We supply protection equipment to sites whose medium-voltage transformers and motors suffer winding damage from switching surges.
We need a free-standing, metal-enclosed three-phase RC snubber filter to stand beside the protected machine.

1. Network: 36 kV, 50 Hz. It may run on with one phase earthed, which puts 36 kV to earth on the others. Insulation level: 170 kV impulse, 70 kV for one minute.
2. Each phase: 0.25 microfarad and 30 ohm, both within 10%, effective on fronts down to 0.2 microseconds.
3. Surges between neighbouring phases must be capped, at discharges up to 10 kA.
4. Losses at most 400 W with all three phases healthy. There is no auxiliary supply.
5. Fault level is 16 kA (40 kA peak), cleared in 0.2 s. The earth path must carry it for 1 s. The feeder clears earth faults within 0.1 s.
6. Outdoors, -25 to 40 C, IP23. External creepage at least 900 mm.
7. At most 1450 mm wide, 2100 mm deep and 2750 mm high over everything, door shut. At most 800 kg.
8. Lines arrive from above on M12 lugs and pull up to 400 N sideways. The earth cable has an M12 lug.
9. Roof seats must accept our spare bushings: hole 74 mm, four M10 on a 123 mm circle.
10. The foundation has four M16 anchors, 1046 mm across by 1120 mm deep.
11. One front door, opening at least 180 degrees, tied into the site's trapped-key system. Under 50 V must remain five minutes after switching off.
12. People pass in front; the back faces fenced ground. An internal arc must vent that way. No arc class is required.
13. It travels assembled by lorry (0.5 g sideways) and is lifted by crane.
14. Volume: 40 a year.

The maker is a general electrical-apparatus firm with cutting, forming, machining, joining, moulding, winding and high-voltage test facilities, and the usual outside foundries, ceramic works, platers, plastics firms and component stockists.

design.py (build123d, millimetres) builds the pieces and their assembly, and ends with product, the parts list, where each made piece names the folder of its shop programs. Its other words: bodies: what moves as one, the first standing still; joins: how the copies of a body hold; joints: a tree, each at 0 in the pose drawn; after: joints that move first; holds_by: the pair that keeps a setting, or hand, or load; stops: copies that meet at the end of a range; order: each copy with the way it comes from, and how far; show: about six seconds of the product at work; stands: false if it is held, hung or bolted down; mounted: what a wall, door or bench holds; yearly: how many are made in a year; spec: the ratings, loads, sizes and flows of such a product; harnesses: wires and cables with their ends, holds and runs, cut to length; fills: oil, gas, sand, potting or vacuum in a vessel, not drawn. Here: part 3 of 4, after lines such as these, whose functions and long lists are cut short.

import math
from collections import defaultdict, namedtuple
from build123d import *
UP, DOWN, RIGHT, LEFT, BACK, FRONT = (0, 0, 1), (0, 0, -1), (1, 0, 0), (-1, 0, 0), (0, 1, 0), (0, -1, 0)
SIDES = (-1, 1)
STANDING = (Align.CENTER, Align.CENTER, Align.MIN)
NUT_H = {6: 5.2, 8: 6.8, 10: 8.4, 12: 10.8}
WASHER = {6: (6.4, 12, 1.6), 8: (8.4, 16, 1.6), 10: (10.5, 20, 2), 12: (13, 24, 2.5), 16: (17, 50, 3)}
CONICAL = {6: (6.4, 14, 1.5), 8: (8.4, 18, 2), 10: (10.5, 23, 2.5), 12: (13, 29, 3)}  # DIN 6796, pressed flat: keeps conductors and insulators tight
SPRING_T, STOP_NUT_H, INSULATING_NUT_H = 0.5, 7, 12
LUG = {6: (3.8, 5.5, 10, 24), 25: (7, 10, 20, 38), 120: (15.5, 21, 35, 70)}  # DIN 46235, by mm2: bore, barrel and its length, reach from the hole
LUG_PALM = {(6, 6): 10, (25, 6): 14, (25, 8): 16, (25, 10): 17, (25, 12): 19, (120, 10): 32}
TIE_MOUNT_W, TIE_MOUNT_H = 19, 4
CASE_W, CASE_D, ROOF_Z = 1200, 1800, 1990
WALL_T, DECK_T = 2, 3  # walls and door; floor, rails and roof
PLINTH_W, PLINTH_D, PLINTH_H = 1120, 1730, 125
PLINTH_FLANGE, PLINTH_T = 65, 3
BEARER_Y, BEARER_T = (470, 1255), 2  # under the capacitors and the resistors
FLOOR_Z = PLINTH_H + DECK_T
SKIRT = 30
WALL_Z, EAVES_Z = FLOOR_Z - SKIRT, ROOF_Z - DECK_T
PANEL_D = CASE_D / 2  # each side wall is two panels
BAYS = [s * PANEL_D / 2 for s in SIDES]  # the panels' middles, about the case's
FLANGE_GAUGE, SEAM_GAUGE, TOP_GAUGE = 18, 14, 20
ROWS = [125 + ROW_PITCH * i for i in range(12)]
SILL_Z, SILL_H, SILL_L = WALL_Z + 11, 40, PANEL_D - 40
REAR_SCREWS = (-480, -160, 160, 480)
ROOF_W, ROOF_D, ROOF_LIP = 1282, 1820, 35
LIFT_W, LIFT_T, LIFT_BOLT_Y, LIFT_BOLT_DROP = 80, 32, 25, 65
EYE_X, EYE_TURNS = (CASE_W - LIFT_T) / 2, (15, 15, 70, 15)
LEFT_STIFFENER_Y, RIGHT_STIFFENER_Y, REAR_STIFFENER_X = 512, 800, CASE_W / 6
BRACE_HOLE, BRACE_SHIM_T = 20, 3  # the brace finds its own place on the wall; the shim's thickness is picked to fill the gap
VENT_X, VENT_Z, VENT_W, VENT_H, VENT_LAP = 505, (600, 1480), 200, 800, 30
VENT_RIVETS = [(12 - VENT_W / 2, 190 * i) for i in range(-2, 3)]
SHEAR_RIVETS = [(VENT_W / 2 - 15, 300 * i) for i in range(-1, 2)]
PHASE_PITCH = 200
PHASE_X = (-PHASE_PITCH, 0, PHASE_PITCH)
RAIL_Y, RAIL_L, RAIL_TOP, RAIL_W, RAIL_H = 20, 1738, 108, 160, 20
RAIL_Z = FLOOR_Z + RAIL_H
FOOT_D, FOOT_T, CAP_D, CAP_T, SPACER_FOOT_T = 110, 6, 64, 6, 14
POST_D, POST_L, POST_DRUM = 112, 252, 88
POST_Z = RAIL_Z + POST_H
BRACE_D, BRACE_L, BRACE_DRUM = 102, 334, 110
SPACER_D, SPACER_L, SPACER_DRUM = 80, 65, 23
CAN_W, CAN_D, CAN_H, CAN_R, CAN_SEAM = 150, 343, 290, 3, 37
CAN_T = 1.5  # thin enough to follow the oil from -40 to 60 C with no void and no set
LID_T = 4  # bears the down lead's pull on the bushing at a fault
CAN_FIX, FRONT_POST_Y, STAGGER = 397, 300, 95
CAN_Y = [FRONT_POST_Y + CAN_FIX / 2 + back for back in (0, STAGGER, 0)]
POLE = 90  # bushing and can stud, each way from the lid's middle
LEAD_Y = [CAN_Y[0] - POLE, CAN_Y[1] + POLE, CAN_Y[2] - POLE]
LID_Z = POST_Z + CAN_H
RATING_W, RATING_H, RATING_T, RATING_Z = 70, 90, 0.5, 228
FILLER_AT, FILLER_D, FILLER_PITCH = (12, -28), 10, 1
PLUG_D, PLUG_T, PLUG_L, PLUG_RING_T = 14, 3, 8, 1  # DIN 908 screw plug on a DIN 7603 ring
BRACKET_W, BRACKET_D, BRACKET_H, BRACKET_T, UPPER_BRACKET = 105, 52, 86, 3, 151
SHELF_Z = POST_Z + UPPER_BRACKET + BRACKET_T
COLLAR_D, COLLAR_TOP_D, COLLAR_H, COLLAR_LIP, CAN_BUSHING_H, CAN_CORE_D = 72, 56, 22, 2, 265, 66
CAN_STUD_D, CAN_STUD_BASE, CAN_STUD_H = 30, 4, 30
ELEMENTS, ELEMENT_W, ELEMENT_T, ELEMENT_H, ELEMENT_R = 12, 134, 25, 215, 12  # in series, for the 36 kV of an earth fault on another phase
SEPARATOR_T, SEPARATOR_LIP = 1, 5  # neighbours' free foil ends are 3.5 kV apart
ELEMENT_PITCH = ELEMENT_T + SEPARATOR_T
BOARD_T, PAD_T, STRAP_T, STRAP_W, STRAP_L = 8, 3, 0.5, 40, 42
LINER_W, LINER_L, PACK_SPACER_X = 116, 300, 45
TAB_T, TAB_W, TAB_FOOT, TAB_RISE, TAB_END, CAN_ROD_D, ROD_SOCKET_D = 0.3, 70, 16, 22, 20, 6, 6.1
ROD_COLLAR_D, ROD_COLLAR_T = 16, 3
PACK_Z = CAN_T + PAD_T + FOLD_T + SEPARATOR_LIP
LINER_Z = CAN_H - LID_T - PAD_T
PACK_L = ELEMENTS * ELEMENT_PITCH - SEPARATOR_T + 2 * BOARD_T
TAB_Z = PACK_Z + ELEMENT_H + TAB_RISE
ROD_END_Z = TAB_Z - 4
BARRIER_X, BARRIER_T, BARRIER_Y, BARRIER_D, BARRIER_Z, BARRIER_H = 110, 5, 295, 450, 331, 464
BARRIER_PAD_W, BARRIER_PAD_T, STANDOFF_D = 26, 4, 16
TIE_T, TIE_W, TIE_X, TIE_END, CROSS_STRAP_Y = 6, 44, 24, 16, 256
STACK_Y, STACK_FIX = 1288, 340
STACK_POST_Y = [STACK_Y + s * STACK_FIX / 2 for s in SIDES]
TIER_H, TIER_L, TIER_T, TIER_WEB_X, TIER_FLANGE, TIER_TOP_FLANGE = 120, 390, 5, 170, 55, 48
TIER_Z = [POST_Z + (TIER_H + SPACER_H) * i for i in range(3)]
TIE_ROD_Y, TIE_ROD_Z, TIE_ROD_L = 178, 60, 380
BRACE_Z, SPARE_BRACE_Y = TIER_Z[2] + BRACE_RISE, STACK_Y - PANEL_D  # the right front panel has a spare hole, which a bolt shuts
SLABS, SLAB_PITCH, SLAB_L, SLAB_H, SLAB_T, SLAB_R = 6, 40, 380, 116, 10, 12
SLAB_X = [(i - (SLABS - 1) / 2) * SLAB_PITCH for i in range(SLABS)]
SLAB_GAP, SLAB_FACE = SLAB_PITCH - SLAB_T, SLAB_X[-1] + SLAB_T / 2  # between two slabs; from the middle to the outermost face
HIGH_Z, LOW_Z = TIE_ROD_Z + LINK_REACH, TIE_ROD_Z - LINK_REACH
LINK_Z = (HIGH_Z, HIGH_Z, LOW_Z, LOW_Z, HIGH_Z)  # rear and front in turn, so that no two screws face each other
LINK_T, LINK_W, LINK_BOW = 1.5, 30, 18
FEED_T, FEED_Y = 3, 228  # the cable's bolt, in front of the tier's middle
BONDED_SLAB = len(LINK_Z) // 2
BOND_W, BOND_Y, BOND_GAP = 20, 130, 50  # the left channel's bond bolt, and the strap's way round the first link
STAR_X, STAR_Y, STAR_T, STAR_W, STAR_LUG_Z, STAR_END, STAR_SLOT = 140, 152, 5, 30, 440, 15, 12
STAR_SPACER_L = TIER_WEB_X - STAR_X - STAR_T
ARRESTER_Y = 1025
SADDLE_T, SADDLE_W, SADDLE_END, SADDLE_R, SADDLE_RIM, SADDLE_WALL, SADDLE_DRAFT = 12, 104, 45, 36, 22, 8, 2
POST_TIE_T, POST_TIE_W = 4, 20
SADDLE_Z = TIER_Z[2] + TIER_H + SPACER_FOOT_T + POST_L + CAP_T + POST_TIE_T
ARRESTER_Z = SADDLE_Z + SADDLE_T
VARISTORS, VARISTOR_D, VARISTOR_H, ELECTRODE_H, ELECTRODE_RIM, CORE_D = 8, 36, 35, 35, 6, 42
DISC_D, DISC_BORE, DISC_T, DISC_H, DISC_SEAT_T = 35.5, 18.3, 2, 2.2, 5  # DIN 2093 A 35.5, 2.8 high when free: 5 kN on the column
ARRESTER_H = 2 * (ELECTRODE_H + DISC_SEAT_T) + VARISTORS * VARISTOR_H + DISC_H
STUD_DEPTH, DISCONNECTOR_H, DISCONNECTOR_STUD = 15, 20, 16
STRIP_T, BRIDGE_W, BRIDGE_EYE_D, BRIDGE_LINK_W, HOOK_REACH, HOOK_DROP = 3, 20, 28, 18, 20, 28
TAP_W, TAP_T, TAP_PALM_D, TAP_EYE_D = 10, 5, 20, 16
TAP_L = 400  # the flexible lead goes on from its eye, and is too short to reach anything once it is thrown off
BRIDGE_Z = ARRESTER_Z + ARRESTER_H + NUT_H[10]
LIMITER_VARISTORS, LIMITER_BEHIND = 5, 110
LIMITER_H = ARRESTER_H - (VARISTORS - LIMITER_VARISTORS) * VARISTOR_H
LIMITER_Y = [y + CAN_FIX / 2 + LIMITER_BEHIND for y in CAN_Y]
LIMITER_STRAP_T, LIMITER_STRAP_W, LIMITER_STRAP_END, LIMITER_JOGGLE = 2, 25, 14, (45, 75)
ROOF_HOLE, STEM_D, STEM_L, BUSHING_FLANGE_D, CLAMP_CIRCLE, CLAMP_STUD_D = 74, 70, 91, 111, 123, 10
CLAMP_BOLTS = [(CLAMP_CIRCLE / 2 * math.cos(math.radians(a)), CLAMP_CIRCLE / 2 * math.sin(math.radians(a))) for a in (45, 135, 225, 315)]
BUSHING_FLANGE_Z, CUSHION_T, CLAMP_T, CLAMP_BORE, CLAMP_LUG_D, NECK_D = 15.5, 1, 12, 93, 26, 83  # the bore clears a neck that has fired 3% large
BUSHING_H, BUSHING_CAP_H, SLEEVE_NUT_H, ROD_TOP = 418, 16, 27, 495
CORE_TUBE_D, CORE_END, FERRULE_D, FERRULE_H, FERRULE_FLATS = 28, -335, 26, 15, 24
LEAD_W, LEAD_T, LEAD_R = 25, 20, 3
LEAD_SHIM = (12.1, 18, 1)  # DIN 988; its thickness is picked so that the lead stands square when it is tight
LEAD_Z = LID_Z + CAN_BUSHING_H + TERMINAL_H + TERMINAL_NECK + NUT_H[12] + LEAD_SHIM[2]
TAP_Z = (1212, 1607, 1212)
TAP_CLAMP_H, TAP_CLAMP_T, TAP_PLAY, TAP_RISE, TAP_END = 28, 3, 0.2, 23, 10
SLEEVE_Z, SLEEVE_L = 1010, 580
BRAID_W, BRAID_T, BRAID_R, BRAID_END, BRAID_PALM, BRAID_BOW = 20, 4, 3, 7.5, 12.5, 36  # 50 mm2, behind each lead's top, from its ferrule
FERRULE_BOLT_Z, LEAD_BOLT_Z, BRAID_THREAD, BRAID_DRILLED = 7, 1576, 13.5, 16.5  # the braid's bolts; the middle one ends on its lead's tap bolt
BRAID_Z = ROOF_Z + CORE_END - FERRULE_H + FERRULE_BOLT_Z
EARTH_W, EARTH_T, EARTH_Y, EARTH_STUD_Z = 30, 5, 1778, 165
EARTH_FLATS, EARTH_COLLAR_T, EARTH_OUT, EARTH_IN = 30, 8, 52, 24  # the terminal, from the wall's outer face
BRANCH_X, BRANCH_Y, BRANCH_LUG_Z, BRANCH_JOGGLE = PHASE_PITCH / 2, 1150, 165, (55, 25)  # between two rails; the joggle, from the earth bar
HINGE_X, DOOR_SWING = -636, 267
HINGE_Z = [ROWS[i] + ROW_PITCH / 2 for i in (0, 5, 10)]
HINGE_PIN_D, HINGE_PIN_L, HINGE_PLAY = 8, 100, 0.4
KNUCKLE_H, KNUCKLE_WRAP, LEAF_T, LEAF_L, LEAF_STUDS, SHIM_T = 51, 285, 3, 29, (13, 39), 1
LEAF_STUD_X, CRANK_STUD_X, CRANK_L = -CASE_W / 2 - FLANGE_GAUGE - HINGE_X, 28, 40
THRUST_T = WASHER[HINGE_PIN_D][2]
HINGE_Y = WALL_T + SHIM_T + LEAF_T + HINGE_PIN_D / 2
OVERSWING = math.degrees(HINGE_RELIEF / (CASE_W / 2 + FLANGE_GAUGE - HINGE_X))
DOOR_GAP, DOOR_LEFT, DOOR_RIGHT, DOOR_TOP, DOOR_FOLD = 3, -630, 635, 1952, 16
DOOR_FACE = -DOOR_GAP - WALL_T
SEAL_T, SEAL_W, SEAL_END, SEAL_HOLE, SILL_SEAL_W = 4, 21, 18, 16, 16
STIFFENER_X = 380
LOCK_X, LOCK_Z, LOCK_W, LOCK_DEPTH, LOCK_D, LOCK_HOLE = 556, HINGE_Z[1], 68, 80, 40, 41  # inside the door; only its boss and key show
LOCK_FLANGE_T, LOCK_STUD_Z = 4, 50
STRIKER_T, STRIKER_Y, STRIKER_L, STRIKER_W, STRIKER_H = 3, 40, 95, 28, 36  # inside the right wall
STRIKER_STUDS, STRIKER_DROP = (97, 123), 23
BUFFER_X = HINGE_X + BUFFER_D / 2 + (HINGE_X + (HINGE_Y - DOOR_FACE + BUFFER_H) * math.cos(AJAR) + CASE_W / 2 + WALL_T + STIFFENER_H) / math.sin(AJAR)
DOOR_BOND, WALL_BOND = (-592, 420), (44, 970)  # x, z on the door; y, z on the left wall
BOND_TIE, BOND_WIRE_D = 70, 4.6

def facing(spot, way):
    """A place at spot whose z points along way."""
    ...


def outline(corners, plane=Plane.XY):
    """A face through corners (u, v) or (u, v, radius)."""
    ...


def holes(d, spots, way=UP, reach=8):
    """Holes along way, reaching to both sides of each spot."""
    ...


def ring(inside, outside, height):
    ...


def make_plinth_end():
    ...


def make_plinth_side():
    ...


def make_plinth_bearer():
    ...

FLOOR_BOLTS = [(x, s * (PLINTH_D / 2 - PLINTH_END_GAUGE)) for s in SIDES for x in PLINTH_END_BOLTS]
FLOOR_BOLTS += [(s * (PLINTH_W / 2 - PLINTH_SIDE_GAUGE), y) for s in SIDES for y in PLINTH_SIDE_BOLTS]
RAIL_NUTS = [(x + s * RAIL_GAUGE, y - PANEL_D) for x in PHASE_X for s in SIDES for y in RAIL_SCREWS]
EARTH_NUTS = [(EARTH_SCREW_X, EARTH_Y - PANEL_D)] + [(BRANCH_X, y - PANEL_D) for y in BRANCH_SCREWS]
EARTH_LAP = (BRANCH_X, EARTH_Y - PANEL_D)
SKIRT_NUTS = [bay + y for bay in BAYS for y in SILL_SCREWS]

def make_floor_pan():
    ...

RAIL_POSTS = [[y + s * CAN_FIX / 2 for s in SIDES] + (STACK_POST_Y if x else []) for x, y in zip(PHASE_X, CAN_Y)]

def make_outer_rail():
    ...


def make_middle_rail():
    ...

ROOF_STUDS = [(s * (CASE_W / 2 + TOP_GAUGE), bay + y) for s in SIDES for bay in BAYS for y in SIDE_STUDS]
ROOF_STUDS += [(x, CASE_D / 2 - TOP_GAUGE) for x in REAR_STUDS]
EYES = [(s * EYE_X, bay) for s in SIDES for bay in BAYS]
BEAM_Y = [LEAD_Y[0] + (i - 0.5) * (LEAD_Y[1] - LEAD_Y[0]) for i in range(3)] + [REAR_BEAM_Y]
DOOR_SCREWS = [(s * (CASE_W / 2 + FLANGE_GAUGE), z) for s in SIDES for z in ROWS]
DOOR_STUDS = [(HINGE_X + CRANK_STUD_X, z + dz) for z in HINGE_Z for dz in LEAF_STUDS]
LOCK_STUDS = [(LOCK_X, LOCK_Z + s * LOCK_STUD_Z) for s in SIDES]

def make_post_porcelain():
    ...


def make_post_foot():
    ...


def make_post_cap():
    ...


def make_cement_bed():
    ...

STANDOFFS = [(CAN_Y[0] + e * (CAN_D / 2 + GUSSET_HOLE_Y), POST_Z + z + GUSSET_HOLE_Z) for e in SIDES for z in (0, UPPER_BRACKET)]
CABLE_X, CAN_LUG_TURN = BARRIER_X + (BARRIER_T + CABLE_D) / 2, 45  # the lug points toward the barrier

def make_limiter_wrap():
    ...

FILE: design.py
def make_cable_lug(mm2, d):
    """A tube whose end is pressed flat to a palm on z = 0; the cable, whose crimped strands fill it, leaves along x."""
    (inside, outside, length, reach), width = LUG[mm2], LUG_PALM[mm2, d]
    t, r, root = outside - inside, outside / 2, reach - length - 5
    with BuildPart() as part:
        extrude(outline([(root, -width / 2), (root, width / 2), (-width / 2 - 2, width / 2, width / 2 - 1), (-width / 2 - 2, -width / 2, width / 2 - 1)]), t, dir=UP)
        with BuildSketch(Plane.YZ.offset(root)):
            Rectangle(width, t, align=(Align.CENTER, Align.MIN))
        with BuildSketch(Plane.YZ.offset(reach - length)):
            Rectangle(outside + 0.2, outside + 0.1, align=(Align.CENTER, Align.MIN))
        loft()
        with Locations(facing((reach, 0, r + 0.05), LEFT)):
            Cylinder(r, length, align=STANDING)
        holes(inside, [(reach, 0, r + 0.05)], RIGHT, reach=3)
        holes(WASHER[d][0], [(0, 0, 0)])
    return part.part


def make_tie_mount():
    """The tie passes under its bridge, along y."""
    with BuildPart() as part:
        with BuildSketch():
            RectangleRounded(TIE_MOUNT_W, TIE_MOUNT_W, 2)
        extrude(amount=1.2)
        Box(9, 6, TIE_MOUNT_H, align=STANDING)
        with Locations((0, 0, 1.2)):
            Box(4.5, 6, 1.6, align=STANDING, mode=Mode.SUBTRACT)
    return part.part


def make_lead_shim():
    return ring(*LEAD_SHIM)


def make_lead_sleeve():
    """Shrunk tight onto the middle lead."""
    wall, grip = 1.5, 0.03
    with BuildPart() as part:
        with BuildSketch():
            RectangleRounded(LEAD_W + 2 * wall, LEAD_T + 2 * wall, LEAD_R + wall)
            RectangleRounded(LEAD_W - 2 * grip, LEAD_T - 2 * grip, LEAD_R - grip, mode=Mode.SUBTRACT)
        extrude(amount=SLEEVE_L)
    return part.part


def make_desiccant_bag():
    with BuildPart() as part:
        for y, w, low, high in ((-58, 82, 14, 18), (-38, 78, 3, 34), (-10, 78, 0, 54), (40, 78, 0, 58), (58, 70, 6, 50)):
            with BuildSketch(Plane.XZ.offset(-y)):
                with Locations((0, (low + high) / 2)):
                    RectangleRounded(w, high - low, (high - low) * 0.2)
        loft(ruled=True)
    return part.part


# ---------------------------------------------------------------- places, in the order of assembly

PLACES, JOINS, ORDER = defaultdict(list), [], []
FLIP = Rot(180, 0, 0)
FOOT_BOLT = ["Conical washer M12", "Bolt M12x25"]
SMALL_JOINT = (["Conical washer M6", "Bolt M6x16"], ["Washer M6", "Nut M6"])
LINK_JOINT = (["Washer M8", "Bolt M8x20"], ["Conical washer M8", "Nut M8"])
EYE_JOINT = (["Conical washer M6", "Bolt M6x20"], ["Washer M6", "Nut M6"])
SLAB_JOINT = (["Washer M6", "Button screw M6x25"], ["Conical washer M6", "Nut M6"])  # 4 N m
SLAB_SCREW = ["Washer M6", "Conical washer M6", "Button screw M6x25"]
EARTH_JOINT = (["Bolt M10x25"], ["Conical washer M10", "Nut M10"])


def put(steps, piece, places, way=UP, travel=60, **words):
    """Places copies of a piece as one step of the order, and gives their names."""
    names = [f"{piece}-{len(PLACES[piece]) + i + 1}" for i in range(len(places))]
    PLACES[piece] += places
    steps.append({"put": names, **(words or ({"from": list(way), "travel": travel} if steps else {}))})
    return names


def one(steps, piece, place, *how, **words):
    return put(steps, piece, [place], *how, **words)[0]


def put_group(steps, name, own_steps, way=UP, travel=300, **words):
    steps += [{"group": name, "steps": own_steps}, {"put": ["@" + name], **(words or ({"from": list(way), "travel": travel} if steps else {}))}]


def join(how, first, *others):
    JOINS.extend([other, first, how] for other in others)


def point(place, spot=(0, 0, 0)):
    return [round(v, 4) for v in (place * Pos(*spot)).position]


def heading(place, way=UP):
    return tuple(round(v, 6) for v in (place * Pos(*way)).position - place.position)


def pile(steps, seats, *pieces, aside=None, travel=0):
    """Puts washers, then a screw or nut, on each seat along its z, after the moves in aside; gives the names of the last."""
    rise = 0
    for piece in pieces:
        size, names = [int(n) for n in piece.rpartition(" M")[2].split("x")], []
        run = travel or max(2 * size[0], size[-1])
        for way in dict.fromkeys(map(heading, seats)):
            path = {"path": [[v * run for v in way], *aside]} if aside else {}
            names += put(steps, piece, [seat * Pos(0, 0, rise) for seat in seats if heading(seat) == way], way, run, **path)
        rise += SPRING_T if piece.startswith("Spring") else (CONICAL if piece.startswith("Conical") else WASHER)[size[0]][2]
    return names


def bolt_up(steps, seats, grip, head_side, nut_side, aside=None, head_aside=None, nut_travel=0):
    """Bolts through grip, from the seats; gives the bolts' names."""
    bolts = pile(steps, seats, *head_side, aside=head_aside)
    pile(steps, [seat * Pos(0, 0, -grip) * FLIP for seat in seats], *nut_side, aside=aside, travel=nut_travel)
    return bolts


def lay_lug(steps, mm2, d, spot, normal, out):
    """Lays a cable's lug on the face at spot. Gives the seat on its palm, and the harness's end."""
    (inside, outside, _, reach), place = LUG[mm2], Plane(spot, out, normal).location
    lug = one(steps, f"Cable lug {mm2} M{d}", place, normal, 2.5 * d)
    return place * Pos(0, 0, outside - inside), {"drawn": lug, "by": f"ring M{d}", "at": point(place, (reach, 0, outside / 2)), "out": out, "row": normal}


def bolt_lug(steps, mm2, d, joint, spot, normal, out, grip, aside=None):
    """Bolts a lug down through grip, and gives the harness's end."""
    seat, end = lay_lug(steps, mm2, d, spot, normal, out)
    return end | {"on": bolt_up(steps, [seat], grip + LUG[mm2][1] - LUG[mm2][0], *joint, aside=aside, nut_travel=d + 6)[0]}


def flush_studs(steps, sheet, piece, seats):
    """Presses studs through a sheet from its far face."""
    studs = put(steps, piece, seats, heading(seats[0], DOWN), 20)
    join("press", sheet, *studs)  # self-clinching: the sheet flows under a ribbed head
    return studs


def fit_insulator(steps, porcelain, foot, at, way=UP, travel=40):
    """Cements an insulator's fittings in, and stands it on at."""
    own, foot_t = [], {"Post foot": FOOT_T, "Tier foot": SPACER_FOOT_T}[foot]
    length = {"Post porcelain": POST_L, "Brace porcelain": BRACE_L, "Tier porcelain": SPACER_L}[porcelain]
    body = one(own, porcelain, at * Pos(0, 0, foot_t))
    for piece, end in ((foot, at * Pos(0, 0, foot_t)), ("Post cap", at * Pos(0, 0, foot_t + length) * FLIP)):
        metal = one(own, piece, end, heading(end, DOWN), 30)
        join("glue", one(own, "Cement bed", end, in_place="poured"), body, metal)  # cement, keyed into the waist and the sanded pocket
    put_group(steps, body.lower().replace("porcelain-", "insulator "), own, way, travel)


def build_column(kind, at, varistors):
    """An arrester's or a limiter's varistors, pressed between two electrodes, wrapped and housed."""
    own, discs = [], [("Varistor", VARISTOR_H)] * varistors
    discs[varistors // 2:varistors // 2] = [("Arrester spacer", DISC_SEAT_T), ("Disc spring", DISC_H), ("Arrester spacer", DISC_SEAT_T)]
    column, z = [one(own, "Arrester electrode", at)], ELECTRODE_H
    for piece, height in discs:
        column.append(one(own, piece, at * Pos(0, 0, z), UP, 20))
        z += height
    column.append(one(own, "Arrester electrode", at * Pos(0, 0, z + ELECTRODE_H) * FLIP, UP, 20))
    wrap = one(own, f"{kind} wrap", at, in_place="wound")
    join("glue", wrap, *[name for name in column if not name.startswith("Disc spring")])
    join("overmould", wrap, one(own, f"{kind} housing", at, in_place="poured"))  # injected round the core
    return own


def build_deck():
    """Plinth and floor, bolted together on trestles."""
    steps, middle = [], Pos(0, PANEL_D, 0)
    left = one(steps, "Plinth side", middle * Pos(-PLINTH_W / 2, 0, 0) * Rot(0, 0, -90))
    bearers = put(steps, "Plinth bearer", [Pos(0, y, 0) for y in BEARER_Y], RIGHT, 80)
    right = one(steps, "Plinth side", middle * Pos(PLINTH_W / 2, 0, 0) * Rot(0, 0, 90), RIGHT, 80)
    ends = [one(steps, "Plinth end", middle * Rot(0, 0, turn) * Pos(0, -PLINTH_D / 2, 0), way, 80) for turn, way in ((0, FRONT), (180, BACK))]
    for side in (left, right):
        join("weld", side, *bearers, *ends)  # MIG, galvanised afterwards
    floor = []
    pan = one(floor, "Floor pan", middle * Pos(0, 0, FLOOR_Z))
    seats = [facing((x, PANEL_D + y, PLINTH_H), DOWN) for x, y in RAIL_NUTS + EARTH_NUTS]
    seats += [facing((s * (CASE_W / 2 - DECK_T), PANEL_D + y, SILL_Z), (-s, 0, 0)) for s in SIDES for y in SKIRT_NUTS]
    seats += [facing((x, CASE_D - DECK_T, SILL_Z), FRONT) for x in REAR_SCREWS]
    join("press", pan, *pile(floor, seats, "Clinch nut M6"))  # self-clinching
    flush_studs(floor, pan, "Flush stud M10x30", [middle * Pos(*EARTH_LAP, PLINTH_H)])
    put_group(steps, "floor", floor, UP, 60)
    for x, y in FLOOR_BOLTS:
        inward = [-math.copysign(PLINTH_FLANGE, v) for v in (x, y)]
        bolt_up(steps, [middle * Pos(x, y, FLOOR_Z)], DECK_T + PLINTH_T, ["Button screw M8x16"], ["Nut M8"], aside=[[*inward, 0]])
    return steps

def build_base(steps):
    middle = Pos(0, PANEL_D, 0)
    put_group(steps, "deck", build_deck())
    for phase, (x, posts) in enumerate(zip(PHASE_X, RAIL_POSTS), 1):
        own = []
        one(own, "Outer rail" if x else "Middle rail", Pos(x, RAIL_Y, FLOOR_Z))
        for y in posts:
            fit_insulator(own, "Post porcelain", "Post foot", Pos(x, y, RAIL_Z))
        pile(own, [facing((x, y, RAIL_Z - DECK_T), DOWN) for y in posts], *FOOT_BOLT)
        limiter = Pos(x, LIMITER_Y[phase - 1], RAIL_Z)
        put_group(own, f"limiter {phase}", build_column("Limiter", limiter, LIMITER_VARISTORS), UP, 40)
        pile(own, [limiter * Pos(0, 0, -DECK_T) * FLIP], "Conical washer M10", "Bolt M10x20")
        put_group(steps, f"rail {phase}", own, UP, 60)
    pile(steps, [middle * Pos(x, y, FLOOR_Z + DECK_T) for x, y in RAIL_NUTS], "Button screw M6x12")
    one(steps, "Earth bar", Pos(CASE_W / 2, EARTH_Y, FLOOR_Z))
    one(steps, "Earth branch", Pos(BRANCH_X, BRANCH_Y, FLOOR_Z))
    pile(steps, [middle * Pos(*EARTH_LAP, FLOOR_Z + 2 * EARTH_T)], "Conical washer M10", "Nut M10")
    pile(steps, [middle * Pos(*spot, FLOOR_Z + EARTH_T) for spot in EARTH_NUTS], "Conical washer M6", "Bolt M6x16")


def build_slab(at, i):
    """A slab with what is screwed to it on the bench: the link to the next one, and the tier's terminals and bond."""
    own, left, right = [], SLAB_X[i] - SLAB_T / 2, SLAB_X[i] + SLAB_T / 2
    one(own, "Resistor slab", at * Plane((left, 0, TIE_ROD_Z), UP, RIGHT).location)
    if i == 0:
        one(own, "Feed tab", at * Pos(left, -FEED_Y, LOW_Z), LEFT, 20)
        bolt_up(own, [at * facing((right, -TIE_ROD_Y, LOW_Z), RIGHT)], SLAB_T + FEED_T, *SLAB_JOINT)
    if i == SLABS - 1:
        one(own, "Star link", at * Pos(right, -TIE_ROD_Y, HIGH_Z), RIGHT, 20)
        bolt_up(own, [at * facing((left, -TIE_ROD_Y, HIGH_Z), LEFT)], SLAB_T + LINK_T, *SLAB_JOINT, aside=[[0, 0, 60]], nut_travel=14)
        return own
    y, z = (-1) ** i * TIE_ROD_Y, LINK_Z[i]
    one(own, "Slab link", at * Plane((right, y, TIE_ROD_Z), UP if z == HIGH_Z else DOWN, RIGHT).location, RIGHT, 20)
    if i == BONDED_SLAB:
        one(own, "Frame bond", at * Pos(left, y, z), LEFT, 20)
        pile(own, [at * facing((left - LINK_T, y, z), LEFT)], *SLAB_SCREW[1:])
    else:
        pile(own, [at * facing((left, y, z), LEFT)], *SLAB_SCREW)
    return own


def build_tier(z):
    """One phase's resistor: six slabs are screwed together in series in a jig, then hung on two rods between the channels."""
    own, at = [], Pos(0, STACK_Y, z)

    def on_rods(x, way=RIGHT, ends=SIDES):
        return [at * facing((x, s * TIE_ROD_Y, TIE_ROD_Z), way) for s in ends]

    for i, x in enumerate(SLAB_X):
        slab, entry = build_slab(at, i), -(-1) ** i
        put_group(own, f"slab {len(PLACES['Resistor slab'])}", slab, DOWN if i == BONDED_SLAB else RIGHT, TIER_H)
        if i:
            pile(own, [at * facing((x + SLAB_T / 2, entry * TIE_ROD_Y, LINK_Z[i - 1]), RIGHT)], *SLAB_SCREW)
        if x != SLAB_X[-1]:
            put(own, "Slab spacer", on_rods(x + SLAB_T / 2, ends=[entry]), RIGHT, 40)
    put(own, "Tie rod", on_rods(TIE_ROD_L / 2), RIGHT, TIE_ROD_L)
    put(own, "End spacer", on_rods(-SLAB_FACE, LEFT), LEFT, 90)
    for spacer, end in (("End spacer", -1), ("Bond spacer", 1)):
        put(own, spacer, on_rods(SLAB_FACE, ends=[end]), RIGHT, 90)
    for s, washer in zip(SIDES, ("Washer M6", "Spring washer M6")):
        one(own, "Tier channel", at * Rot(0, 0, 90 - 90 * s) * Pos(TIER_WEB_X, 0, 0), (s, 0, 0), 30)
        pile(own, on_rods(s * (TIER_WEB_X + TIER_T), (s, 0, 0)), washer, "Insulating nut M6", travel=16)
    bolt_up(own, [at * facing((LINK_T - TIER_WEB_X, BOND_Y, LOW_Z), RIGHT)], LINK_T + TIER_T, ["Bolt M6x16"], ["Conical washer M6", "Nut M6"])
    return own


def build_stack(steps):
    """Gives the two ends of the earth link."""
    corners, y = [(s * PHASE_PITCH, y) for s in SIDES for y in STACK_POST_Y], STACK_Y - STAR_Y

    def stand_on_tier(z, porcelain, spots):
        for spot in spots:
            fit_insulator(steps, porcelain, "Tier foot", Pos(*spot, z + TIER_H))
        pile(steps, [facing((*spot, z + TIER_H - TIER_T), DOWN) for spot in spots], "Conical washer M10", "Bolt M10x20")

    for tier, z in enumerate(TIER_Z, 1):
        put(steps, "Stud M10x40", [Pos(*corner, z + 40 - STUD_DEPTH) for corner in corners], UP, 20)
        put_group(steps, f"tier {tier}", build_tier(z), UP, 45)
        pile(steps, [Pos(*corner, z + TIER_T) for corner in corners], "Conical washer M10", "Nut M10", travel=25)
        if z != TIER_Z[-1]:
            stand_on_tier(z, "Tier porcelain", corners)
    star = []
    one(star, "Star bar", Pos(STAR_X, y, STAR_LUG_Z))
    _, lug = lay_lug(star, 120, 10, (STAR_X, y, STAR_LUG_Z), LEFT, DOWN)
    lug["on"] = bolt_up(star, [facing((STAR_X + STAR_T, y, STAR_LUG_Z), RIGHT)], STAR_T + LUG[120][1] - LUG[120][0], *EARTH_JOINT)[0]
    put_group(steps, "star bar", star, path=[[0, 60, 0], [0, 0, 600]])
    bolt_up(steps, [facing((STAR_X + STAR_T, y, z + HIGH_Z), RIGHT) for z in TIER_Z], STAR_T + LINK_T, ["Bolt M6x16"], ["Conical washer M6", "Nut M6"])
    put(steps, "Star spacer", [facing((STAR_X + STAR_T, y, z + TIE_ROD_Z), RIGHT) for z in TIER_Z], BACK, 60)
    seats = [facing((TIER_WEB_X + TIER_T, y, z + TIE_ROD_Z), RIGHT) for z in TIER_Z]
    bolt_up(steps, seats, TIER_T + STAR_SPACER_L + STAR_T, ["Insulating bolt M6x50"], ["Insulating nut M6"], nut_travel=16)
    ends = [lug, bolt_lug(steps, 120, 10, EARTH_JOINT, (BRANCH_X, BRANCH_Y, BRANCH_LUG_Z), FRONT, UP, EARTH_T, aside=[[0, POST_D, 0]])]
    stand_on_tier(TIER_Z[-1], "Post porcelain", corners[::2])
    for s in SIDES:
        out, inward = (s, 0, 0), (-s, 0, 0)
        one(steps, "Brace stud", facing((s * (TIER_WEB_X + TIER_T), STACK_Y, BRACE_Z), out), out, 30)
        pile(steps, [facing((s * TIER_WEB_X, STACK_Y, BRACE_Z), inward)], "Conical washer M10", "Nut M10")
        fit_insulator(steps, "Brace porcelain", "Post foot", facing((s * (CASE_W / 2 - BRACE_SHIM_T), STACK_Y, BRACE_Z), inward), out, 30)
    return ends


def build_capacitor(phase, at):
    """The pack is soldered under the lid, lowered into the can and welded in; the bushing is soldered on last, before the oil goes in."""
    pack, elements, separators, spots = [], [], [], [(i - (ELEMENTS - 1) / 2) * ELEMENT_PITCH for i in range(ELEMENTS)]
    for i, y in enumerate(spots):
        if i:
            separators.append(one(pack, "Pack separator", at * Pos(0, y - ELEMENT_PITCH / 2, PACK_Z if i % 2 else PACK_Z - SEPARATOR_LIP), heading(at, BACK), 20))
        elements.append(one(pack, "Capacitor element", at * Pos(0, y, PACK_Z), heading(at, BACK), 20))
    for i in range(ELEMENTS - 1):
        z, way = (PACK_Z + ELEMENT_H, UP) if i % 2 else (PACK_Z - STRAP_T, DOWN)
        join("solder", one(pack, "Pack strap", at * Pos(0, spots[i] + ELEMENT_PITCH / 2, z), way, 20), *elements[i:i + 2])
    tabs = put(pack, "Pack tab", [at * Rot(0, 0, turn) * Pos(0, -POLE, PACK_Z + ELEMENT_H) for turn in (0, 180)], UP, 20)
    rod_collar = one(pack, "Rod collar", at * Pos(0, -POLE, TAB_Z - TAB_T - ROD_COLLAR_T), heading(at, RIGHT), TAB_W)
    resistor = one(pack, "Discharge resistor", at * Pos(0, 0, TAB_Z), UP, 20)
    rod = one(pack, "Can rod", at * Pos(0, -POLE, ROD_END_Z), UP, 20)
    top = []
    lid = one(top, "Can lid", at * Pos(0, 0, CAN_H - LID_T))
    collar, stud = one(top, "Can collar", at * Pos(0, -POLE, CAN_H)), one(top, "Can stud", at * Pos(0, POLE, CAN_H))
    join("weld", lid, collar, stud)  # TIG, as all of the can's seams
    liner = one(top, "Lid liner", at * Pos(0, 0, LINER_Z), DOWN)
    join("glue", lid, liner)
    put_group(pack, f"lid {phase}", top, UP, 360)
    join("glue", rod, one(pack, "Rod sleeve", at * Pos(0, -POLE, TAB_Z), UP, 330))
    join("solder", rod_collar, rod)
    join("solder", tabs[0], elements[0], resistor, rod_collar)
    join("solder", tabs[1], elements[-1], resistor, stud)
    join("glue", liner, *[one(pack, "Pack spacer", at * Pos(s * PACK_SPACER_X, 0, PACK_Z + ELEMENT_H + SEPARATOR_LIP), heading(at, (s, 0, 0)), 40) for s in SIDES])
    boards = [one(pack, "Pack board", at * Pos(0, s * (PACK_L - BOARD_T) / 2, PACK_Z - SEPARATOR_LIP), heading(at, (0, s, 0)), 20) for s in SIDES]
    join("glue", one(pack, "Pack wrap", at * Pos(0, 0, CAN_T + PAD_T), in_place="wound"), *boards, *elements, *separators)  # held by the wrap's tension
    own = []
    bottom = one(own, "Can bottom", at)
    halves = [one(own, "Can half", at * Rot(0, 0, turn) * Pos(0, 0, CAN_T), UP, CAN_H) for turn in (0, 180)]
    join("weld", *halves)
    brackets = [name for end in (at, at * Rot(0, 0, 180)) for name in
                put(own, "Can bracket", [end * Pos(0, -CAN_D / 2, z) for z in (0, UPPER_BRACKET)], heading(end, FRONT), 20)]
    for half in halves:
        join("weld", half, bottom, lid, *brackets)
    one(own, "Pack pad", at * Pos(0, 0, CAN_T), UP, CAN_H)
    put_group(own, f"pack {phase}", pack, UP, CAN_H)
    porcelain = one(own, "Can porcelain", at * Pos(0, -POLE, CAN_H), UP, 300)
    terminal = one(own, "Can terminal", Pos(*point(at, (0, -POLE, CAN_H + CAN_BUSHING_H))))
    join("solder", porcelain, collar, terminal)
    join("solder", terminal, rod)
    for piece, z in (("Plug ring", 0), ("Fill plug", PLUG_RING_T)):  # after drying and flooding under vacuum; screwed in through a standpipe, under 300 of oil at 20 C
        one(own, piece, at * Pos(*FILLER_AT, CAN_H + z), UP, PLUG_L + 2)
    plate = one(own, "Rating plate", at * Plane((0, -CAN_D / 2, RATING_Z), RIGHT, FRONT).location, heading(at, FRONT), 60)
    join("glue", halves[0], plate)
    return own


def fit_barrier(steps, s):
    """On four insulating stand-offs from an outer can's gussets."""
    inward, gusset = (-s, 0, 0), PHASE_PITCH - BRACKET_W / 2

    def seats(x):
        return [facing((s * x, y, z), inward) for y, z in STANDOFFS]

    put(steps, "Barrier pad", seats(gusset), inward, 20)
    put(steps, "Barrier standoff", seats(gusset - BARRIER_PAD_T), inward, 20)
    one(steps, "Barrier", Pos(s * BARRIER_X, BARRIER_Y, BARRIER_Z), inward, 20)
    put(steps, "Barrier pad", seats(BARRIER_X - BARRIER_T / 2), inward, 20)
    head = BARRIER_X - BARRIER_T / 2 - BARRIER_PAD_T
    for seat in seats(head):
        bolt_up(steps, [seat], gusset + BRACKET_T - head, ["Insulating bolt M6x60"], ["Insulating nut M6"], nut_travel=16)


def build_bank(steps):
    bag = one(steps, "Desiccant bag", Pos(PHASE_PITCH / 2, 500, FLOOR_Z + DECK_T), UP, 300)  # for shipping only
    for support in ("Middle rail-1", "Outer rail-2"):
        join("rests", support, bag)
    for phase, (x, y) in enumerate(zip(PHASE_X, CAN_Y), 1):
        at = Pos(x, y, POST_Z) * Rot(0, 0, 0 if x else 180)
        own = build_capacitor(phase, at)
        if x:
            fit_barrier(own, x // PHASE_PITCH)
        put_group(steps, f"capacitor {phase}", own, UP, 500)
        one(steps, "Limiter strap", Pos(x, y + CAN_FIX / 2, POST_Z + BRACKET_T), BACK, 50)
        pile(steps, [Pos(x, LIMITER_Y[phase - 1], RAIL_Z + LIMITER_H + LIMITER_STRAP_T)], "Conical washer M10", "Bolt M10x20")
        for s, grip in zip(SIDES, (BRACKET_T, BRACKET_T + LIMITER_STRAP_T)):  # eased again once the roof is on, to centre the lead on its bushing's pin
            pile(steps, [Pos(x, y + s * CAN_FIX / 2, POST_Z + grip)], "Conical washer M10", "Button screw M10x20", aside=[[0, s * BRACKET_D, 0], [0, 0, 2 * CAN_H]])
    strap, nut = [], ["Washer M8", "Nut M8"]
    one(strap, "Cross strap", Pos(0, CROSS_STRAP_Y, SHELF_Z - TIE_T))
    for x in PHASE_X:
        put(strap, "Short tie plate" if x else "Long tie plate", [Pos(x + s * TIE_X, CROSS_STRAP_Y, SHELF_Z) for s in SIDES])
    bolt_up(strap, [Pos(x + s * TIE_X, CROSS_STRAP_Y, SHELF_Z + TIE_T) for x in PHASE_X for s in SIDES], 2 * TIE_T, ["Button screw M8x25"], nut)
    put_group(steps, "cross strap", strap, FRONT, 200)
    bolt_up(steps, [Pos(x + s * TIE_X, y - CAN_FIX / 2, SHELF_Z + TIE_T) for x, y in zip(PHASE_X, CAN_Y) for s in SIDES], TIE_T + BRACKET_T, ["Button screw M8x20"], nut)


def build_cables(steps):
    """Gives the ends of each phase's resistor cable. The middle phase has the middle tier, so that an arrester lies between each two neighbours."""
    ends = []
    for phase, (x, y, z) in enumerate(zip(PHASE_X, CAN_Y, TIER_Z), 1):
        if x:
            seat, can = lay_lug(steps, 25, 12, (x, y + POLE, LID_Z + CAN_STUD_BASE), UP, heading(Rot(0, 0, math.copysign(CAN_LUG_TURN, x)), BACK))
            can["on"] = f"Can stud-{phase}"
        else:  # the middle can's stud lies toward the front, so its cable leaves from the rear bracket
            seat, can = Pos(x, y - POLE, LID_Z + CAN_STUD_BASE), bolt_lug(steps, 25, 8, LINK_JOINT, (TIE_X, y + CAN_FIX / 2, SHELF_Z), UP, BACK, BRACKET_T)
        pile(steps, [seat], "Washer M12", "Spring washer M12", "Nut M12", travel=CAN_STUD_H)
        tab = (-SLAB_FACE, STACK_Y - FEED_Y, z + LOW_Z)
        ends.append({"can": can, "tab": bolt_lug(steps, 25, 6, SMALL_JOINT, tab, RIGHT, FRONT, FEED_T)})
    return ends


def build_arrester(at):
    own, top = build_column("Arrester", at, VARISTORS), at * Pos(0, 0, ARRESTER_H)
    one(own, "Stud M10x45", top * Pos(0, 0, 45 - STUD_DEPTH), UP, 20)
    pile(own, [top], "Nut M10")
    one(own, "Stud M10x40", at * Pos(0, 0, STUD_DEPTH), DOWN, 20)
    one(own, "Arrester bracket", at * Pos(0, 0, -SADDLE_T), DOWN, 70)
    one(own, "Disconnector", at * Pos(0, 0, -SADDLE_T), DOWN, 20)
    return own


def build_leads(steps):
    """Down leads, and the two arresters between the middle phase and the outer ones. Gives the ends of the arresters' flexible leads."""
    axes = [Pos(x, y, 0) for x, y in zip(PHASE_X, LEAD_Y)]
    taps = [axis * Pos(0, 0, z) for axis, z in zip(axes, TAP_Z)]
    shims = [axis * Pos(0, 0, LEAD_Z - LEAD_SHIM[2]) for axis in axes]
    pile(steps, [shim * Pos(0, 0, -NUT_H[12]) for shim in shims], "Nut M12")
    put(steps, "Lead shim", shims, UP, 30)
    put(steps, "Down lead", [axis * Pos(0, 0, LEAD_Z) for axis in axes[::2]], UP, 30)
    middle = one(steps, "Middle lead", axes[1] * Pos(0, 0, LEAD_Z), UP, 30)
    join("press", middle, one(steps, "Lead sleeve", axes[1] * Pos(0, 0, SLEEVE_Z), UP, 650))  # shrunk on by heat
    put(steps, "Tap clamp", taps, FRONT, 30)
    put(steps, "Arrester tap", [tap * Pos(0, LEAD_T / 2, 0) for tap in taps[::2]], BACK, 30)
    pile(steps, [tap * facing((0, -LEAD_T / 2 - TAP_CLAMP_T, 0), FRONT) for tap in taps], "Button screw M8x40")
    pile(steps, [tap * facing((0, LEAD_T / 2 + TAP_T, 0), BACK) for tap in taps[::2]], *LINK_JOINT[1])  # 15 N m
    one(steps, "Post tie", Pos(0, STACK_POST_Y[0], SADDLE_Z - POST_TIE_T))
    for s in SIDES:
        put_group(steps, "left arrester" if s < 0 else "right arrester", build_arrester(Pos(s * PHASE_PITCH, ARRESTER_Y, ARRESTER_Z)), UP, 60)
    pile(steps, [Pos(s * PHASE_PITCH, STACK_POST_Y[0], ARRESTER_Z) for s in SIDES], "Conical washer M10", "Bolt M10x35")
    nut, ends = ("Conical washer M10", "Nut M10"), []
    for number, tap in enumerate(taps[::2], 1):
        eye = point(tap, (0, LEAD_T / 2 + TAP_L, TAP_RISE - TAP_T / 2))
        seat, foot = lay_lug(steps, 25, 10, (eye[0], ARRESTER_Y, SADDLE_Z - DISCONNECTOR_H), DOWN, FRONT)
        pile(steps, [seat], *nut)
        boot = one(steps, "Terminal boot", Pos(eye[0], ARRESTER_Y, SADDLE_Z - DISCONNECTOR_H), in_place="threaded")
        join("press", boot, foot["drawn"], f"Disconnector-{number}")  # threaded onto the lead before the lug is crimped, then stretched on
        ends.append({"arrester": foot | {"on": f"Disconnector-{number}"}, "tap": bolt_lug(steps, 25, 6, EYE_JOINT, eye, DOWN, BACK, TAP_T)})
    one(steps, "Arrester bridge", Pos(0, ARRESTER_Y, BRIDGE_Z))
    pile(steps, [Pos(s * PHASE_PITCH, ARRESTER_Y, BRIDGE_Z + STRIP_T) for s in SIDES], *nut)
    one(steps, "Bridge link", taps[1] * Pos(0, LEAD_T / 2, 0), path=[[0, 20, 0], [0, 0, 60]])
    bolt_up(steps, [Pos(0, ARRESTER_Y, BRIDGE_Z + 2 * STRIP_T)], 2 * STRIP_T, *LINK_JOINT, aside=[[60, 0, 0]])
    return ends


def fit_braids(steps):
    """They carry the current from each roof bushing to its lead, so that neither porcelain loads the other."""
    doorway = [[PHASE_PITCH / 2, 0, 0], [0, -PANEL_D, 0]]
    for x, y in zip(PHASE_X, LEAD_Y):
        one(steps, "Outer braid" if x else "Middle braid", Pos(x, y, BRAID_Z), path=[[0, 20, 0], *doorway])
        seats = [facing((x, y + FERRULE_FLATS / 2 + BRAID_T, BRAID_Z), BACK)]
        if x:
            seats.append(facing((x, y + LEAD_T / 2 + BRAID_T, LEAD_BOLT_Z), BACK))
        else:  # one bolt presses braid and bridge link onto the lead
            pile(steps, [facing((x, y + LEAD_T / 2 + STRIP_T + BRAID_T, TAP_Z[1]), BACK)], *LINK_JOINT[1], aside=doorway)
        pile(steps, seats, *SMALL_JOINT[0], aside=doorway)


def fit_bond(steps, sheet, spot, normal, out):
    """An earth stud of its own with a lug, and a tie mount beyond it. Gives the harness's end and its hold."""
    face = Plane(spot, out, normal).location
    stud = flush_studs(steps, sheet, "Flush stud M6x12", [face * Pos(0, 0, -WALL_T)])[0]
    seat, end = lay_lug(steps, 6, 6, spot, normal, out)
    pile(steps, [seat], "Conical washer M6", "Nut M6")
    mount = one(steps, "Tie mount", face * Pos(BOND_TIE, 0, 0), normal, 10)
    join("glue", sheet, mount)
    return end | {"on": stud}, {"tie": mount, "at": point(face, (BOND_TIE, 0, TIE_MOUNT_H + BOND_WIRE_D / 2)), "along": out}


def fit_hinges(steps, wall):
    seats = [facing((-CASE_W / 2 - FLANGE_GAUGE, 0, z - dz), BACK) for z in HINGE_Z for dz in LEAF_STUDS]
    flush_studs(steps, wall, "Flush stud M6x16", seats)
    put(steps, "Hinge shim", [Pos(HINGE_X + LEAF_STUD_X, WALL_T, z - sum(LEAF_STUDS) / 2) * Rot(-90, 0, 0) for z in HINGE_Z], BACK, 20)
    put(steps, "Hinge leaf", [Pos(HINGE_X, HINGE_Y, z) for z in HINGE_Z], BACK, 20)
    pile(steps, [seat * Pos(0, 0, WALL_T + SHIM_T + LEAF_T) for seat in seats], "Stop nut M6")


def build_panel(piece, s, bay):
    """A panel of the left (-1) or right (1) wall with what it carries. Gives its steps and its name."""
    own, at, out, inward = [], Pos(s * CASE_W / 2, PANEL_D, 0), (s, 0, 0), (-s, 0, 0)
    panel = one(own, piece, at * Pos(0, 0, WALL_Z))
    if bay == BAYS[0]:
        join("crimp", panel, *put(own, "Rivet nut M6", [facing((s * (CASE_W / 2 + FLANGE_GAUGE), 0, z), FRONT) for z in ROWS], FRONT, 20))
    one(own, "Lifting bracket", Pos(s * EYE_X, PANEL_D + bay, EAVES_Z) * Rot(0, 0, 90 - 90 * s), inward, 20)
    pile(own, [at * facing((s * WALL_T, bay + e * LIFT_BOLT_Y, EAVES_Z - LIFT_BOLT_DROP), out) for e in SIDES], "Button screw M8x16")
    return own, panel


def build_walls(steps):
    """Gives the end and the hold of the door's earth wire."""
    outer = CASE_W / 2 + WALL_T
    left, panel = build_panel("Left front panel", -1, BAYS[0])
    join("weld", panel, one(left, "Wall stiffener", Pos(-outer, LEFT_STIFFENER_Y, LOCK_Z) * Rot(0, 0, 90), LEFT, 20))  # spot welds along both lips
    fit_hinges(left, panel)
    bond = fit_bond(left, panel, (-outer, *WALL_BOND), LEFT, DOWN)
    put_group(steps, "left front wall", left, LEFT, 80)
    left, panel = build_panel("Left rear panel", -1, BAYS[1])
    join("weld", panel, one(left, "Brace channel", Pos(-outer, STACK_Y, LOCK_Z) * Rot(0, 0, 90), LEFT, 20))  # spot welds along its back
    put_group(steps, "left rear wall", left, LEFT, 80)
    right, panel = build_panel("Right front panel", 1, BAYS[0])
    join("weld", panel, one(right, "Wall stiffener", Pos(CASE_W / 2, RIGHT_STIFFENER_Y, LOCK_Z) * Rot(0, 0, 90), LEFT, 20))  # spot welded inside, beside the seam
    seats = [facing((outer, y, LOCK_Z - STRIKER_DROP), LEFT) for y in STRIKER_STUDS]
    flush_studs(right, panel, "Flush stud M6x16", seats)
    one(right, "Lock striker", Pos(CASE_W / 2, STRIKER_Y, LOCK_Z), LEFT, 20)
    pile(right, [seat * Pos(0, 0, WALL_T + STRIKER_T) for seat in seats], "Stop nut M6")
    bolt_up(right, [facing((outer, SPARE_BRACE_Y, BRACE_Z), RIGHT)], WALL_T, ["Conical washer M12", "Bolt M12x20"], ["Nut M12"])
    put_group(steps, "right front wall", right, RIGHT, 80)
    put_group(steps, "right rear wall", build_panel("Right rear panel", 1, BAYS[1])[0], RIGHT, 80)
    for s in SIDES:
        put(steps, "Sill strip", [Pos(s * (outer + WALL_T / 2), PANEL_D + bay, WALL_Z) for bay in BAYS], (s, 0, 0), 50)
        pile(steps, [facing((s * (outer + WALL_T), PANEL_D + y, SILL_Z), (s, 0, 0)) for y in SKIRT_NUTS], "Button screw M6x12")
    put(steps, "Brace shim", [facing((s * CASE_W / 2, STACK_Y, BRACE_Z), (-s, 0, 0)) for s in SIDES], BACK, FOOT_D)
    pile(steps, [facing((-outer - DECK_T, STACK_Y, BRACE_Z), LEFT), facing((outer, STACK_Y, BRACE_Z), RIGHT)], "Conical washer M12", "Bolt M12x30")
    for s in SIDES:
        bolt_up(steps, [facing((s * (CASE_W / 2 + SEAM_GAUGE), PANEL_D - WALL_T, z), FRONT) for z in ROWS], 2 * WALL_T, ["Flange bolt M6x16"], ["Nut M6"])
    one(steps, "Earth terminal", facing((outer, EARTH_Y, EARTH_STUD_Z), RIGHT), RIGHT)
    pile(steps, [facing((CASE_W / 2 - EARTH_T, EARTH_Y, EARTH_STUD_Z), LEFT)], "Conical washer M12", "Nut M12")
    pile(steps, [facing((outer + EARTH_COLLAR_T, EARTH_Y, EARTH_STUD_Z), RIGHT)], "Washer M12", "Spring washer M12", "Nut M12", travel=EARTH_OUT)
    rear = []
    sheet = one(rear, "Rear wall", Pos(0, CASE_D, WALL_Z))
    join("weld", sheet, *put(rear, "Wall stiffener", [Pos(s * REAR_STIFFENER_X, CASE_D + WALL_T, LOCK_Z) for s in SIDES], BACK, 20))  # spot welds along both lips
    vents = [Plane((VENT_X, CASE_D + WALL_T, z), LEFT, BACK).location for z in VENT_Z]
    put(rear, "Vent panel", vents, BACK, 20)
    put(rear, "Rivet", [vent * Pos(u, v, WALL_T) for vent in vents for u, v in VENT_RIVETS], BACK, 20)
    join("snap", sheet, *put(rear, "Shear rivet", [vent * Pos(u, v, WALL_T) for vent in vents for u, v in SHEAR_RIVETS], BACK, 20))
    put_group(steps, "rear wall", rear, BACK, 60)
    for s in SIDES:
        bolt_up(steps, [facing((s * (CASE_W / 2 + FLANGE_GAUGE), CASE_D - WALL_T, z), FRONT) for z in ROWS], 2 * WALL_T, ["Flange bolt M8x16"], ["Nut M8"])
    pile(steps, [facing((x, CASE_D + WALL_T, SILL_Z), BACK) for x in REAR_SCREWS], "Button screw M6x12")
    return bond


FOLDED_BACK = Pos(HINGE_X, HINGE_Y, 0) * Rot(0, 0, OVERSWING - DOOR_SWING) * Pos(-HINGE_X, -HINGE_Y, 0)
LOCK_AT = FOLDED_BACK * Pos(LOCK_X, DOOR_FACE, LOCK_Z) * Rot(90, 0, 0)

def build_door(steps):
    """Gives the copies that swing, those of them that turn with the handle, and the earth wire's end and hold."""
    own, inward, outward = [], heading(FOLDED_BACK, BACK), heading(FOLDED_BACK, FRONT)

    def seats(spots, y=DOOR_FACE):
        return [FOLDED_BACK * facing((x, y, z), FRONT) for x, z in spots]

    door = one(own, "Door", FOLDED_BACK * Pos(0, -DOOR_GAP, LOCK_Z))
    join("weld", door, *put(own, "Wall stiffener", [FOLDED_BACK * Pos(s * STIFFENER_X, -DOOR_GAP, LOCK_Z) for s in SIDES], inward, 20))  # spot welds along both lips
    flush_studs(own, door, "Flush stud M6x16", seats(DOOR_STUDS, -DOOR_GAP))
    put(own, "Hinge crank", [FOLDED_BACK * Pos(HINGE_X, HINGE_Y, z) for z in HINGE_Z], outward, 40)
    pile(own, seats(DOOR_STUDS, DOOR_FACE - LEAF_T), "Stop nut M6")
    bond = fit_bond(own, door, point(seats([DOOR_BOND])[0]), outward, UP)
    join("press", door, *put(own, "Captive screw", seats(DOOR_SCREWS), outward, 20))  # clinched; each screw turns and slides in its ferrule
    seals = put(own, "Door seal", [FOLDED_BACK * Pos(s * (CASE_W / 2 + FLANGE_GAUGE), SEAL_T / 2 - DOOR_GAP, LOCK_Z) for s in SIDES], inward, 5)
    join("glue", door, *seals, one(own, "Sill seal", FOLDED_BACK * Pos(0, SEAL_T / 2 - DOOR_GAP, WALL_Z + SKIRT / 2), inward, 20))
    one(own, "Door buffer", seats([(BUFFER_X, LOCK_Z)])[0], outward, 20)
    pile(own, [FOLDED_BACK * facing((BUFFER_X, -DOOR_GAP, LOCK_Z), BACK)], "Conical washer M8", "Nut M8")
    lock_seats = [FOLDED_BACK * facing((x, DOOR_FACE, z), BACK) for x, z in LOCK_STUDS]
    flush_studs(own, door, "Flush stud M6x16", lock_seats)
    one(own, "Lock housing", LOCK_AT, inward, 60)
    turning = put([], "Lock handle", [LOCK_AT])
    own[-1]["put"] += turning  # one unit with its housing
    pile(own, [seat * Pos(0, 0, WALL_T + LOCK_FLANGE_T) for seat in lock_seats], "Stop nut M6")
    put(steps, "Nylon washer M8", [Pos(HINGE_X, HINGE_Y, z - THRUST_T) for z in HINGE_Z], UP, 10)
    put_group(steps, "door", own, LEFT, 100)
    for number, z in enumerate(HINGE_Z, 1):  # driven up from below: the grooved half grips the leaf, and the crank turns on the plain half
        join("press", f"Hinge leaf-{number}", one(steps, "Hinge pin", Pos(HINGE_X, HINGE_Y, z - KNUCKLE_H), DOWN, HINGE_PIN_L))
    return [name for step in own for name in step["put"] if name not in turning], turning, bond


def build_bushing(at):
    """The core is potted in a jig that sets the ferrule from the ground flange. Its screened bore is at the rod's voltage, the porcelain's screened foot at the roof's."""
    own = []
    rod = one(own, "Bushing rod", at)
    join("solder", rod, one(own, "Bushing ferrule", at * Pos(0, 0, CORE_END - FERRULE_H), DOWN))  # the thread is sweated, so that undoing the line can't unscrew the rod
    core = one(own, "Bushing core", at * Pos(0, 0, CORE_END), UP, ROD_TOP - CORE_END)
    porcelain = one(own, "Bushing porcelain", at, UP, ROD_TOP + STEM_L)
    for piece, z in (("Cap seal", 0), ("Bushing cap", 0), ("Sleeve nut", BUSHING_CAP_H)):
        one(own, piece, at * Pos(0, 0, BUSHING_H + z), UP, ROD_TOP - BUSHING_H)
    join("glue", one(own, "Bushing potting", at, in_place="poured"), rod, core, porcelain)
    pile(own, [at * Pos(0, 0, BUSHING_H + BUSHING_CAP_H + SLEEVE_NUT_H)], "Washer M12", "Spring washer M12", "Nut M12")
    return own, core, porcelain


def build_roof(steps):
    own, middle = [], Pos(0, PANEL_D, ROOF_Z)
    roof = one(own, "Roof", middle)
    flush_studs(own, roof, "Flush stud M10x45", [Pos(x + u, y + v, EAVES_Z) for x, y in zip(PHASE_X, LEAD_Y) for u, v in CLAMP_BOLTS])
    join("weld", roof, *put(own, "Roof beam", [Pos(0, y, EAVES_Z) * FLIP for y in BEAM_Y], DOWN))  # spot welds along both lips
    join("weld", roof, *put(own, "Roof doubler", [Pos(x, y, EAVES_Z) * FLIP for x, y in zip(PHASE_X, LEAD_Y)], DOWN))  # spot welds round rim and hole
    studs = [middle * facing((x, y, 0), DOWN) for x, y in ROOF_STUDS]
    flush_studs(own, roof, "Flush stud M6x16", studs)
    for phase, (x, y) in enumerate(zip(PHASE_X, LEAD_Y), 1):
        at = Pos(x, y, ROOF_Z)
        one(own, "Gasket stop", at)
        one(own, "Flange gasket", at)
        bushing, core, porcelain = build_bushing(at)
        put_group(own, f"bushing {phase}", bushing, UP, 450)
        for half in (at, at * Rot(0, 0, 180)):
            for piece, z in (("Clamp cushion", 0), ("Bushing clamp", CUSHION_T)):
                one(own, piece, half * Pos(0, 0, BUSHING_FLANGE_Z + z), path=[[0, 0, 30], [90 * v for v in heading(half, BACK)]])
        for u, v in CLAMP_BOLTS:  # tightened to 8 N m
            pile(own, [at * Pos(u, v, BUSHING_FLANGE_Z + CUSHION_T + CLAMP_T)], "Conical washer M10", "Nut M10", aside=[[u, v, 0]])
        join("press", porcelain, one(own, "Stress collar", at, DOWN, 380))  # stretched on
        join("press", core, one(own, "Bushing boot", at, DOWN, 360))  # stretched on
    put_group(steps, "roof", own, UP, 420)
    for seat, (x, y) in zip(studs, ROOF_STUDS):
        detour = [] if x else [[PHASE_PITCH / 2, 0, 0]]  # past the middle bushing
        pile(steps, [seat * Pos(0, 0, DECK_T + WALL_T)], "Washer M6", "Nut M6", aside=[*detour, [0, 0, -ROOF_LIP]])
    pile(steps, [middle * Pos(x, y, 0) * Rot(0, 0, turn) for (x, y), turn in zip(EYES, EYE_TURNS)], "Large washer M16", "Eye bolt M16")
    fit_braids(steps)


build_base(ORDER)
LINK_ENDS = build_stack(ORDER)
build_bank(ORDER)
CABLE_ENDS = build_cables(ORDER)
ARRESTER_ENDS = build_leads(ORDER)
WALL_END, WALL_HOLD = build_walls(ORDER)
build_roof(ORDER)
DOOR_COPIES, HANDLE_COPIES, (DOOR_END, DOOR_HOLD) = build_door(ORDER)


def copies(piece, shape):
    return [place * shape for place in PLACES[piece]]


if __name__ == "__main__":
    assembly = Compound(children=[
        *copies("Plinth side", make_plinth_side()),  # Plinth side
        *copies("Plinth bearer", make_plinth_bearer()),  # Plinth bearer
        *copies("Plinth end", make_plinth_end()),  # Plinth end
        *copies("Floor pan", make_floor_pan()),  # Floor pan
        *copies("Outer rail", make_outer_rail()),  # Outer rail
        *copies("Post porcelain", make_post_porcelain()),  # Post porcelain
        *copies("Post foot", make_post_foot()),  # Post foot
        *copies("Cement bed", make_cement_bed()),  # Cement bed
        *copies("Post cap", make_post_cap()),  # Post cap
        *copies("Middle rail", make_middle_rail()),  # Middle rail
        *copies("Limiter wrap", make_limiter_wrap()),  # Limiter wrap
